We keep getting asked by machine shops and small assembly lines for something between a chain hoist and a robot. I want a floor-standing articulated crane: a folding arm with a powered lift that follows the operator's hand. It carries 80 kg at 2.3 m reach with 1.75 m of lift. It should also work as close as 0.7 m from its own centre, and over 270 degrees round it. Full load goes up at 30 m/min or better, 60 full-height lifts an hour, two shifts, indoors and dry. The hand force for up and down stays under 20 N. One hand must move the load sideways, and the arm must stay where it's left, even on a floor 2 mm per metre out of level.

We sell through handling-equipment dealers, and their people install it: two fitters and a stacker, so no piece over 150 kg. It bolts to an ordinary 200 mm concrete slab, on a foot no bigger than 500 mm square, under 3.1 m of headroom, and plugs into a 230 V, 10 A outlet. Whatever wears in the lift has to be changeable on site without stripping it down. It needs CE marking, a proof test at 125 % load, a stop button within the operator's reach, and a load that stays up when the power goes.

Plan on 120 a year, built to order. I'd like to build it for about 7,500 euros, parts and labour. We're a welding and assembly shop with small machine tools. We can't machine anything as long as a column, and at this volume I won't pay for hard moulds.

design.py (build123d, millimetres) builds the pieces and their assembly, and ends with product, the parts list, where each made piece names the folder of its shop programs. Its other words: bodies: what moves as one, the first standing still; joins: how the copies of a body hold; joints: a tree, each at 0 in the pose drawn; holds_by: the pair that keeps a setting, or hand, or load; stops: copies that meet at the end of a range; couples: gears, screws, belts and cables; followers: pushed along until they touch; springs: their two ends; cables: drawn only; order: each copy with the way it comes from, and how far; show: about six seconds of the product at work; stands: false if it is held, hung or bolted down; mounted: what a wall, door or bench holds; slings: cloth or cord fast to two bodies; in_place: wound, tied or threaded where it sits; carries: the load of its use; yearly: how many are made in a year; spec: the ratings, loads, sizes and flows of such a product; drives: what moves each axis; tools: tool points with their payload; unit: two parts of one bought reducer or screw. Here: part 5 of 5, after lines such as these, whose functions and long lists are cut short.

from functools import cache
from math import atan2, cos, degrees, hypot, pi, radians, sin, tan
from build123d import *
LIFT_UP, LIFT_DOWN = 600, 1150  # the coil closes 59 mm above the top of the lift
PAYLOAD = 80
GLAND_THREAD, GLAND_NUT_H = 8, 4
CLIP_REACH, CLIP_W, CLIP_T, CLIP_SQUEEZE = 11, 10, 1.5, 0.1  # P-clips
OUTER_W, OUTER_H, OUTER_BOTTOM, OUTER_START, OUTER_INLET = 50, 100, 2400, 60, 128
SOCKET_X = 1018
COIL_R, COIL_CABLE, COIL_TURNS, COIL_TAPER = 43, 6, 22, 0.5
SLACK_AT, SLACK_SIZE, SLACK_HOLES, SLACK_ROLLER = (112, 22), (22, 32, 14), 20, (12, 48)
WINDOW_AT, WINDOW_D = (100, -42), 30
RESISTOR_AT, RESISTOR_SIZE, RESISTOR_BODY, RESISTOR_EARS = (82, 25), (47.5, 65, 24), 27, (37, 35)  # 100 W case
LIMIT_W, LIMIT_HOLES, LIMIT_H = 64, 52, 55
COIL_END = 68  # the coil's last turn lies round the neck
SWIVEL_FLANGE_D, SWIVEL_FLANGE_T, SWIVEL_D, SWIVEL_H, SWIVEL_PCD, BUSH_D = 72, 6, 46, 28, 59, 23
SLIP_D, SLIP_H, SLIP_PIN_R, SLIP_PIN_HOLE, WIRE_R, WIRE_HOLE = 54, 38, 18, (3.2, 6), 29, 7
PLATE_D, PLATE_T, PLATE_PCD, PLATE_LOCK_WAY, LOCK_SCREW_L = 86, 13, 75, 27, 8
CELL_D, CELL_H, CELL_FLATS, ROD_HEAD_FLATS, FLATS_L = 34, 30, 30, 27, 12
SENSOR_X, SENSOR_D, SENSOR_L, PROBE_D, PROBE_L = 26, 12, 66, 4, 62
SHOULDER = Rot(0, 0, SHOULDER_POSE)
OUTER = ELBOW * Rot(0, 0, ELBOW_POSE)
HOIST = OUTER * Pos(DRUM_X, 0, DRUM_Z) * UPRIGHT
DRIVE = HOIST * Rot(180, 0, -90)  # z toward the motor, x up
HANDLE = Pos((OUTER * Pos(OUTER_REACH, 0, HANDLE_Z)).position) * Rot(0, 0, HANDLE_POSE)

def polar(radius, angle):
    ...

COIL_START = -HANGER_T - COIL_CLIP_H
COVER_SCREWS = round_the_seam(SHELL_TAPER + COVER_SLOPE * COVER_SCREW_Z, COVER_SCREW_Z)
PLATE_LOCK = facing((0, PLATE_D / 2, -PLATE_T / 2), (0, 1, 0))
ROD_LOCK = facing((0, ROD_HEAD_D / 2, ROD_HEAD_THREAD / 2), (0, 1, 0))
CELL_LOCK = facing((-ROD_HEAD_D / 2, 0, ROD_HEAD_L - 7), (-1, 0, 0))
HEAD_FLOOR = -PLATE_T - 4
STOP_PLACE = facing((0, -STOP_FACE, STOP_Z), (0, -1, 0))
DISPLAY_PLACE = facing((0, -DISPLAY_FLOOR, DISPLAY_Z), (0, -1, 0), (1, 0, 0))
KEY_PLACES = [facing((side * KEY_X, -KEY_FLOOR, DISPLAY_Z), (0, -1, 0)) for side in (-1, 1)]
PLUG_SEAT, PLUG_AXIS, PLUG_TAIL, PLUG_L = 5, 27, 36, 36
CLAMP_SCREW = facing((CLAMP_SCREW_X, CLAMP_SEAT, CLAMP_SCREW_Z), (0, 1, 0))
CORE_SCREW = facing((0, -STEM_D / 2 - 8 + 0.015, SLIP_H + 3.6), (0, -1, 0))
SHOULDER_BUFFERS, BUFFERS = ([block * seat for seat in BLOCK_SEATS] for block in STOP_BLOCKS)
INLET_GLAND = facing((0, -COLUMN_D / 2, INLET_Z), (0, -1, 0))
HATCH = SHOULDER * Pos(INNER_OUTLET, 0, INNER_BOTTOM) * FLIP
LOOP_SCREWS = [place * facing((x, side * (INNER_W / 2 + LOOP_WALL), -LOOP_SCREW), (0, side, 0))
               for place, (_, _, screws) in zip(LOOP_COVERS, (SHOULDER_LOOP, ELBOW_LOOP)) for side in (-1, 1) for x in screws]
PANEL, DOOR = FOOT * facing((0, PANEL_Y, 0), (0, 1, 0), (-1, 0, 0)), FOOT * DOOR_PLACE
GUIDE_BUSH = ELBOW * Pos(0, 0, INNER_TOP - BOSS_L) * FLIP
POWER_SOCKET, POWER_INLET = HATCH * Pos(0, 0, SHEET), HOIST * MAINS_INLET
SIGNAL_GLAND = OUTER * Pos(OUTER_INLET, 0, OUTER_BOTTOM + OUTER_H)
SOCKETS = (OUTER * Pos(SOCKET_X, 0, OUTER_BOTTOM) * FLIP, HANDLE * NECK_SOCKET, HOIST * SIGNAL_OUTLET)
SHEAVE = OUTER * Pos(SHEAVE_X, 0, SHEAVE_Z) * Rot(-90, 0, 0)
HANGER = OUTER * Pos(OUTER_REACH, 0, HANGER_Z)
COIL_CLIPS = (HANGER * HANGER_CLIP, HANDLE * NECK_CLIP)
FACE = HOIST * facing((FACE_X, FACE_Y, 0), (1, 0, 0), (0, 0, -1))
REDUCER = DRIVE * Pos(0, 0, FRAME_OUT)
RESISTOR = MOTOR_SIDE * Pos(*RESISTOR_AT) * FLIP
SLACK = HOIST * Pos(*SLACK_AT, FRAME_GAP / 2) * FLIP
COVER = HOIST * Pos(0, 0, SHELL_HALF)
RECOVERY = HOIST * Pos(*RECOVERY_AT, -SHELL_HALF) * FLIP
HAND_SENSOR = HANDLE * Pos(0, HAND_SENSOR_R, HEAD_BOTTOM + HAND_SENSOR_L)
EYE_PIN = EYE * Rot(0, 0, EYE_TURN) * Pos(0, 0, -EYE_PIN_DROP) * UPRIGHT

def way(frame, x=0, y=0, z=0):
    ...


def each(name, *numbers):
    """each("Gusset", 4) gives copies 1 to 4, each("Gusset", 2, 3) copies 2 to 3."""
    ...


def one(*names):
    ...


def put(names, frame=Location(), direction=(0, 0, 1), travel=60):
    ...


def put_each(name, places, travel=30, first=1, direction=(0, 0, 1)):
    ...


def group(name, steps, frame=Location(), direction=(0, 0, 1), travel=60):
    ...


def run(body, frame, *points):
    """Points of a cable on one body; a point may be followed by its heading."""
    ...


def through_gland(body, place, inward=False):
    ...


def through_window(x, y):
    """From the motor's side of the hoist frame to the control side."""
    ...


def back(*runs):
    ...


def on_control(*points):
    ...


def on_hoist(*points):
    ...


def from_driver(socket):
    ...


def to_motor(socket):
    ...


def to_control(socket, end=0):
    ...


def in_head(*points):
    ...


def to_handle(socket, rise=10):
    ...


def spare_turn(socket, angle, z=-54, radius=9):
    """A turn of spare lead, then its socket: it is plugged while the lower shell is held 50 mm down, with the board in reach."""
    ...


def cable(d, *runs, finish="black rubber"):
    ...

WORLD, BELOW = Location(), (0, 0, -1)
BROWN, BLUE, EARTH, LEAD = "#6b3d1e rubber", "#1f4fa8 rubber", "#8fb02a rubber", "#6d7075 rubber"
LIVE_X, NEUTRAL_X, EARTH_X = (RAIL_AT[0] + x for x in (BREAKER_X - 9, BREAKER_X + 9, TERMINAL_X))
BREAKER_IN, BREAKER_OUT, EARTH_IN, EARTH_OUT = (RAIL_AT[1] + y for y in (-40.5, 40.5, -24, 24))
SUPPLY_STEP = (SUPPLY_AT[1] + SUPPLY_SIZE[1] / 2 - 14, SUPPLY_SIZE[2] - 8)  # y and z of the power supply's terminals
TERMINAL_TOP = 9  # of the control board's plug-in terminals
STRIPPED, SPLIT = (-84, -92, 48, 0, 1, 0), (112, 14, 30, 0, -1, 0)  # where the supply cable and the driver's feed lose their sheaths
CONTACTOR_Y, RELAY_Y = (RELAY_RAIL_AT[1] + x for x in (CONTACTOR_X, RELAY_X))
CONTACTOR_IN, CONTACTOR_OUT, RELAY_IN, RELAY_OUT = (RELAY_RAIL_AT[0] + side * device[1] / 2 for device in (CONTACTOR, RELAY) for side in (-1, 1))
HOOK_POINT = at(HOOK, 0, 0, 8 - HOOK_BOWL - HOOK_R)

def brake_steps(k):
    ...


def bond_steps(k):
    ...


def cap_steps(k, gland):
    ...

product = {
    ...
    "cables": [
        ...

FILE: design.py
        cable(7, from_driver("mains"), on_hoist((-20, -124, -218), (50, -116, -226), (98, -70, -170)), through_window(6, -4), on_control((110, -18, 30), (*SPLIT[:3], 0, 1, 0))),
        # breaker to power supply
        *[cable(2.4, on_control((x, y, z, 0, 1, 0), (x + 2, y + 16, z + 18), (x + 4, y + 2, high - 4), (x + 4, 0, high, 0, -1, 0), (x + 2, -42, high - 14), (to, -50, 36), (to, *SUPPLY_STEP, 0, -1, 0)), finish=colour)
          for x, y, z, high, to, colour in ((LIVE_X, BREAKER_OUT, 42, 82, -86, BROWN), (NEUTRAL_X, BREAKER_OUT, 42, 82, -70, BLUE), (EARTH_X, EARTH_OUT, 33, 66, -54, EARTH))],
        # 24 V, limit switch, slack-rope switch, thermal switch, safety relay (12 cores), contactor's coil, driver's control lead (12 cores), brake, recovery switch
        cable(4, on_control((-30, *SUPPLY_STEP, 0, 1, 0), (-22, -54, 34), (-4, -66, 50)), to_control("supply"), finish=LEAD),
        cable(5, on_control((0, 3 - LIMIT_W / 2, 44, 0, -1, 0), (10, -56, 44)), to_control("limits"), finish=LEAD),
        cable(5, run("outer arm", SLACK, (0, SLACK_SIZE[1] / 2, SLACK_SIZE[2] / 2, 0, 1, 0)), on_hoist((102, -16, 20), (WINDOW_AT[0] - 7.5, WINDOW_AT[1] + 6, 30, 0, 0, 1)),
              on_control((WINDOW_AT[0] - 7.5, WINDOW_AT[1] + 6, 8, 0, 0, 1), (84, -52, 34), (86, -72, 40)), to_control("slack"), finish=LEAD),
        cable(3, run("outer arm", RESISTOR, (8, RESISTOR_SIZE[1] / 2, 16, 0, 1, 0)), on_hoist((98, -26, -72)), through_window(7.5, 5.5), on_control((112, -56, 36), (98, -88, 44)), to_control("thermal"), finish=LEAD),
        cable(6, on_control((RELAY_OUT, RELAY_Y, 66, 1, 0, 0), (118, 50, 68), (100, 0, 70), (52, -50, 62)), to_control("relay"), finish=LEAD),
        cable(3, on_control((RELAY_IN, RELAY_Y, 60, -1, 0, 0), (-12, (RELAY_Y + CONTACTOR_Y) / 2, 54), (CONTACTOR_IN, CONTACTOR_Y, 46, 1, 0, 0)), finish=LEAD),
        cable(6, from_driver("control"), on_hoist((76, -78, -208), (88, -52, -180)), through_window(-7, -3), on_control((80, -66, 50), (64, -112, 54)), to_control("driver", TERMINAL_TOP), finish=LEAD),
        cable(4, back(to_motor("brake")), on_hoist((22, -72, -246), (66, -50, -214), (96, -54, -150)), through_window(-1, -10), on_control((102, -72, 30), (96, -104, 42)), to_control("brake", TERMINAL_TOP), finish=LEAD),
        cable(4, run("outer arm", RECOVERY, (0, 0, -28, *BELOW)), on_hoist((-126, -88, 20), (-125, -86, 62)), on_control((-106, -94, 37), (-60, -124, 37), (-6, -130, 44)), to_control("recovery"), finish=LEAD),
        # servo driver to motor and resistor
        cable(7, from_driver("power"), on_hoist((3, -86, -214), (0, -68, -206)), to_motor("power"), finish="#d9701a rubber"),
        cable(5, from_driver("encoder"), on_hoist((24, -96, -250), (6, -76, -281)), to_motor("encoder"), finish="#2f7d3a rubber"),
        cable(4, from_driver("resistor"), on_hoist((-6, -108, -208), (48, -100, -212), (56, -56, -190), (74, -34, -104), (81, -28, -70)), run("outer arm", RESISTOR, (0, RESISTOR_SIZE[1] / 2, 12, 0, -1, 0)), finish=LEAD),
        # signal leads, 8 x 0.25 mm2: 24 V, RS-485 and the two stop loops
        cable(6, back(to_control("handle")), on_control((82, -46, 48), (WINDOW_AT[0], WINDOW_AT[1] + 8, 12, *BELOW)), on_hoist((WINDOW_AT[0], WINDOW_AT[1] + 8, 28, *BELOW), (112, -8, 4)),
              run("outer arm", SOCKETS[2], (0, 0, -GLAND_THREAD, 0, 0, 1))),
        cable(6, run("outer arm", SOCKETS[2], (0, 0, PLUG_SEAT + PLUG_L, 0, 0, 1)), run("outer arm", OUTER, (0, -20, 2596), (56, -16, 2594), (112, -4, 2560)), through_gland("outer arm", SIGNAL_GLAND, True),
              run("outer arm", OUTER, (OUTER_INLET + 50, 0, OUTER_BOTTOM + 45, 1, 0, 0), (SOCKET_X - 50, 0, OUTER_BOTTOM + 50, 1, 0, 0)), run("outer arm", SOCKETS[0], (0, 0, -GLAND_THREAD, 0, 0, 1))),
        cable(COIL_CABLE, run("outer arm", SOCKETS[0], (PLUG_TAIL, 0, PLUG_SEAT + PLUG_AXIS, 1, 0, 0)), run("outer arm", OUTER, (1102, -10, 2405), (1146, -36, 2482)), run("outer arm", HANGER, *[(x, -COIL_R, COIL_START, 1, 0, 0) for x in (-CLIP_W, 0)])),
        cable(COIL_CABLE, run("rope end", HANDLE, (COIL_R, 0, COIL_END, 0, 1, 0), (COIL_R, CLIP_W, COIL_END, 0, 1, 0), (52, 35, 62), (63, 53, 39), (54, 70, 28)), run("rope end", SOCKETS[1], (PLUG_TAIL, 0, PLUG_SEAT + PLUG_AXIS, -1, 0, 0))),
        # in the handle: socket to slip ring, slip ring to board, then sensors and controls
        cable(3.5, run("rope end", SOCKETS[1], (0, 0, -GLAND_THREAD, *BELOW)), run("rope end", HANDLE, (-5, 31.5, 50), (-12, 29, 62), (-12, 23, 70), (*polar(18, 120), SWIVEL_H + SLIP_H + 4)), finish=LEAD),
        cable(3.5, in_head((2 - SLIP_D / 2, 0, SWIVEL_H, *BELOW), (-WIRE_R, 0, SWIVEL_FLANGE_T + 4, *BELOW), (-WIRE_R, 0, HEAD_FLOOR - 2, *BELOW), (-26, 20, -34), (-10, 38, -36)), spare_turn("line", 0), finish=LEAD),
        cable(3, in_head((*polar(CELL_D / 2, 210), -PLATE_T - CELL_H / 2 + 3, *polar(1, 210), 0), (-30, -8, -34)), spare_turn("cell", -90), finish=LEAD),
        cable(3, in_head((SENSOR_X + SENSOR_D / 2, 0, -30, 1, 0, 0)), spare_turn("slide", 90), finish=LEAD),
        cable(2.5, run("handle", HAND_SENSOR, (0, 0, 3, 0, 0, 1)), in_head((0, 33, -98), (-10, 39, -96), (-25, 32, -96), (-36, 18, -96), (-43, 4, -96), (-53, 0, -94), (-57, 0, -84, 0, 0, 1), (-54, 0, -68)), to_handle("hand"), finish=LEAD),
        cable(3, run("handle", HANDLE * STOP_PLACE, (0, 0, -28, *BELOW)), in_head((-12, -22, -33), (-24, -32, -38)), spare_turn("stop", 90), finish=LEAD),
        cable(1.5, run("handle", HANDLE * DISPLAY_PLACE, (0, 2, 0, *BELOW)), in_head((0, -45, -62), (4, -42, -46)), spare_turn("display", 90, -58, 7), finish=LEAD),
        cable(1.5, run("handle", HANDLE * KEY_PLACES[0], (0, 0, 0, *BELOW), (0, 0, -7, *BELOW)), in_head((-14, -46, -60), (12, -44, -46)), spare_turn("keys", 90), finish=LEAD),
        cable(1.5, run("handle", HANDLE * KEY_PLACES[1], (0, 0, 0, *BELOW), (0, 0, -7, *BELOW)), in_head((28, -44, -50)), spare_turn("keys", 100), finish=LEAD),
    ],
    # Screws in the hoist, the nose, the swivel, the brake blocks and the spindles' flanges are set with thread-locking compound, which is not listed as a join
    "order": [
        put(each("Anchor stud", 4)),
        *group("column", [
            put("Base plate"), put("Terminal panel"), put("Column tube", travel=260), put(each("Gusset", 4), travel=2200), put("Head plate"), put("Stop block")], travel=80),
        put(each("Anchor washer", 4)), put(each("Anchor nut", 4)), put("Inlet gland", INLET_GLAND), put("Mains plug"), *put_each("Shoulder buffer", SHOULDER_BUFFERS, 15),
        put("Mains terminals", PANEL), put(each("Terminal screw", 2), PANEL), *bond_steps(1), put("Cable clip-2", PANEL), put("Clip screw-2", PANEL), put("Column door", DOOR), put(each("Door screw", 2), DOOR),
        put("Shoulder spindle"), put(each("Spindle screw", 6), travel=220),
        *group("inner arm", [
            put("Inner beam"), put("Elbow boss", travel=140), put("End plate", SHOULDER, (1, 0, 0)), put("Stop block-2"), put("Shoulder hub", SHOULDER, (-1, 0, 0)), put("Stop dog", WORLD, BELOW),
            put("Post", WORLD, BELOW), put("Brace", SHOULDER, (1, 0, -1)), put("Collar", WORLD, BELOW),
            put("Roller guard-1", SHOULDER, (0, 1, 0), 120), put("Roller guard-2", SHOULDER, (0, -1, 0), 120),
            put(one("Shoulder bearing outer", "Shoulder bearing inner"), WORLD, BELOW, 150), *put_each("Buffer", BUFFERS, 15), put("Supply gland-2"), put("Guide bush", GUIDE_BUSH),
            *bond_steps(2), *group("hatch", [put("Hatch", HATCH), put("Power socket", HATCH), *bond_steps(3)], HATCH), put(each("Hatch washer", 4), HATCH), put(each("Hatch screw", 4), HATCH),
            put(each("Roller eccentric", 2), WORLD, BELOW), *[put([f"Roller stud-{k}", f"Roller ring-{k}"], travel=110) for k in (1, 2)], put(each("Roller nut", 2), WORLD, BELOW)], travel=700),
        *cap_steps(1, "Supply gland"), *brake_steps(1), put("Elbow spindle"), put(each("Spindle screw", 7, 12), travel=260),
        *group("outer arm", [
            put("Outer beam"), put("Elbow hub", OUTER, (-1, 0, 0)), put("Hoist stub", OUTER, (-1, 0, 0)), put("Hoist bracket", OUTER, (-1, 0, 0)),
            put("Haunch sole", WORLD, BELOW), put(each("Haunch side", 2), WORLD, BELOW),
            put("Nose sole", OUTER, (1, 0, 0)), put(one("Nose cheek", "Far cheek"), OUTER, (1, 0, 0), 280), put(each("Nose strip", 2), travel=160),
            put(["Bearing cup-1", "Bearing cone-1"], WORLD, BELOW), put("Shaft seal", WORLD, BELOW), put(["Bearing cup-2", "Bearing cone-2"]),
            *brake_steps(2), put("Signal gland"), put("Signal socket", WORLD, BELOW)], travel=260),
        *cap_steps(2, "Elbow gland"),
        *group("sheave", [
            put("Sheave"), put(["Sheave bearing outer-1", "Sheave bearing inner-1"], SHEAVE, BELOW), put("Sheave spacer", SHEAVE),
            put(["Sheave bearing outer-2", "Sheave bearing inner-2"], SHEAVE)], travel=140),
        put("Sheave axle", SHEAVE, BELOW, 90), put("Axle sleeve", SHEAVE), put("Wave washer", SHEAVE), put("Axle washer", SHEAVE), put("Axle nut", SHEAVE),
        *group("hanger", [
            put("Coil hanger"), put(each("Hanger insert", 2), SHEAVE, BELOW), put([*each("Fairlead insert", 2), "Coil insert"], WORLD, BELOW),
            put("Fairlead", WORLD, BELOW), put(each("Fairlead screw", 2), WORLD, BELOW)], WORLD, BELOW),
        put(each("Hanger screw", 2), SHEAVE, BELOW),
        *group("hoist", [
            put("Motor plate", HOIST), put(one("Reducer case", "Reducer output", "Reducer input"), DRIVE), put(each("Reducer screw", 4), HOIST),
            {**put("Drum key"), "path": [way(DRIVE, x=4), way(HOIST, z=60)]},
            *group("drum", [
                put("Drum", HOIST), put("Drum stub", HOIST), put("Drum flange", DRIVE), put(each("Flange screw", 4), DRIVE)], HOIST, travel=80),
            put(each("Frame tie", 3), HOIST, travel=90), put(each("Tie washer", 3), DRIVE), put(each("Tie screw", 3), DRIVE),
            put(each("Drum roller", 3), HOIST, travel=90), put("Tail flange", HOIST), put(each("Flange screw", 5, 8), HOIST),
            *group("bearing plate", [put("Bearing plate", HOIST), put("Slack switch", DRIVE), put(each("Slack screw", 2), DRIVE)], HOIST, travel=90),
            put("Window grommet-1", DRIVE), put("Window grommet-2", HOIST), put("Power supply", HOIST), put(each("Supply screw", 2), HOIST),
            put(each("Tie washer", 4, 6), HOIST), put(each("Tie screw", 4, 6), HOIST), put(one("Drum bearing outer", "Drum bearing inner"), HOIST), put(one("Limit switch", "Limit shaft"), HOIST), put(each("Limit screw", 4), HOIST),
            put("Face plate", FACE), put(each("Face screw", 6), FACE), put(each("Mount dowel", 2), FACE),
            put(one("Motor stator", "Motor rotor"), DRIVE), put(each("Motor screw", 4), DRIVE, travel=150), put("Clamp screw", REDUCER * CLAMP_SCREW),
            put(one("Servo driver", "Braking resistor"), DRIVE, travel=260), put(each("Driver screw", 6), DRIVE, travel=150),
            put(each("Mounting rail", 2), HOIST), put(each("Rail screw", 4), HOIST), put("Earth lug", HOIST), put("Earth washer", HOIST), put("Earth screw", HOIST),
            put(each("Standoff", 4), HOIST), put("Control board", HOIST), put(each("Control board screw", 4), HOIST),
            *group("shell", [put("Hoist shell", DRIVE), put("Recovery switch", RECOVERY), put("Switch nut", RECOVERY, BELOW, 30)], DRIVE, travel=420), put(each("Shell screw", 4), DRIVE, travel=260),
            put("Signal socket-3", FACE), put("Power inlet", POWER_INLET), put("Rope guide", FACE), put(each("Guide screw", 2), FACE),
            put("Cable clip", DRIVE), put("Clip screw", DRIVE),
            *group("hood", [put("Motor hood", DRIVE), put("Hood lid", DRIVE)], DRIVE, travel=260), put(each("Hood screw", 4), DRIVE, travel=260)], FACE, BELOW),
        put(each("Mount screw", 4), FACE), put(one("Circuit breaker", "Earth terminal", "Contactor", "Safety relay"), HOIST, travel=130),
        *group("handle", [
            put("Swivel cup"), put("Swivel bush"), put(one("Thrust seat", "Thrust race"), WORLD, BELOW), put("Swivel stem", WORLD, BELOW, 120), put("Top plate", WORLD, BELOW), put(each("Swivel screw", 4), travel=110), put("Wire grommet", travel=110),
            put(one("Slip ring core", "Slip ring case"), travel=90), put("Core screw", HANDLE * CORE_SCREW), put("Load cell", WORLD, BELOW), put("Lock screw", HANDLE * PLATE_LOCK), put("Cell nut", WORLD, BELOW),
            put("Rod head", WORLD, BELOW), put("Load rod", WORLD, BELOW), put("Lock screw-2", HANDLE * ROD_LOCK), put("Lock screw-3", HANDLE * CELL_LOCK),
            *group("upper shell", [put("Upper shell"), put(each("Head insert", 4), WORLD, BELOW), put("Stop button", HANDLE * STOP_PLACE), put("Button nut", HANDLE * STOP_PLACE, BELOW, 26)], WORLD, BELOW, 340),
            put(each("Plate screw", 4), WORLD, BELOW), put(one("Slide sensor", "Slide probe"), WORLD, BELOW, 260),
            *group("band", [put("Band"), put(one("Display", *each("Key", 2)), HANDLE * DISPLAY_PLACE)], WORLD, BELOW, 300),
            *group("lower shell", [put("Lower shell"), put(each("Board insert", 4)), put("Hand sensor"), put("Handle board"), put(each("Handle board screw", 4))], WORLD, BELOW, 260),
            put(each("Head screw", 4), WORLD, BELOW, 90), put("Upper spring", WORLD, BELOW, 250),
            *group("grip", [put("Grip"), put("Reflector", WORLD, BELOW)], WORLD, BELOW, 250), put("Lower spring", WORLD, BELOW, 140), put("Spring retainer", WORLD, BELOW, 90),
            put("Eye nut", WORLD, BELOW), put("Eye pin", EYE_PIN), put(one("Hook", "Hook latch"), WORLD, BELOW),
            {"put": one("Chain link"), "in_place": "opened"},
            *group("neck", [put("Neck"), put("Coil insert-2", COIL_CLIPS[1]), put("Signal socket-2", SOCKETS[1]), put("Socket nut", SOCKETS[1], BELOW, 12)], travel=110),
            put("Neck circlip"), put("Neck washer"), put("Rope terminal")], WORLD, BELOW),
        {"put": one("Coiled cable"), "in_place": "threaded"}, {"put": each("Coil clip", 2), "in_place": "opened"}, *put_each("Coil screw", COIL_CLIPS), *put_each("Signal plug", SOCKETS[:2]),
        # The rope goes in sleeve first, as at every change: up through coil and fairlead, over the sheave, in at the snout, and into the drum by the service window.
        put("Rope keeper"), put("Keeper screw", SHEAVE, BELOW), put("Rope sleeve", HOIST, travel=160), put("Tail plate", HOIST, travel=160), put(each("Rope screw", 2), HOIST, travel=160),
        put("Service cover", HOIST, travel=130), put(each("Service screw", 2), HOIST, travel=130),
        put("Control cover", HOIST, travel=140), *[step for name in ("Cover washer", "Cover screw") for step in put_each(name, [COVER * place for place in COVER_SCREWS])],
        put("Hoist plug", SOCKETS[2], travel=12), put("Power plug", POWER_SOCKET), put("Power coupler", POWER_INLET),
        put("Shoulder cover", travel=160), put("Elbow cover", WORLD, BELOW, 160), *put_each("Loop washer", LOOP_SCREWS), *put_each("Loop screw", LOOP_SCREWS),
    ],
    "show": [
        {"move": {"grip": -12, "drum": 420}, "seconds": 1.2}, {"move": {"grip": 12, "drum": -330}, "seconds": 1.4},
        {"move": {"grip": 0, "elbow": -110, "shoulder": 30, "swivel": 90}, "seconds": 1.6}, {"move": {"elbow": -170, "shoulder": -125}, "seconds": 2.2},
        {"move": {"grip": -12, "drum": 760}, "seconds": 1.6}, {"move": {"grip": 0, "drum": 0, "elbow": 0, "shoulder": 0, "swivel": 0}, "seconds": 2},
    ],
    "stands": False,
    "mounted": ["Base plate-1", *each("Anchor stud", 4)],
    "spec": {
        "grams": 247000,
        "volts": 230, "watts": 850, "ip": 20,
        "loads": [{"on": "Hook-1", "newtons": round(1.25 * 9.81 * PAYLOAD), "way": list(BELOW), "at": HOOK_POINT}],  # the test load
        "work": [{"drive": "drum", "by": "motor", "out": "lift", "travel": LIFT_UP + LIFT_DOWN, "newtons": round(9.81 * PAYLOAD), "rated": 56000}],
    },
}
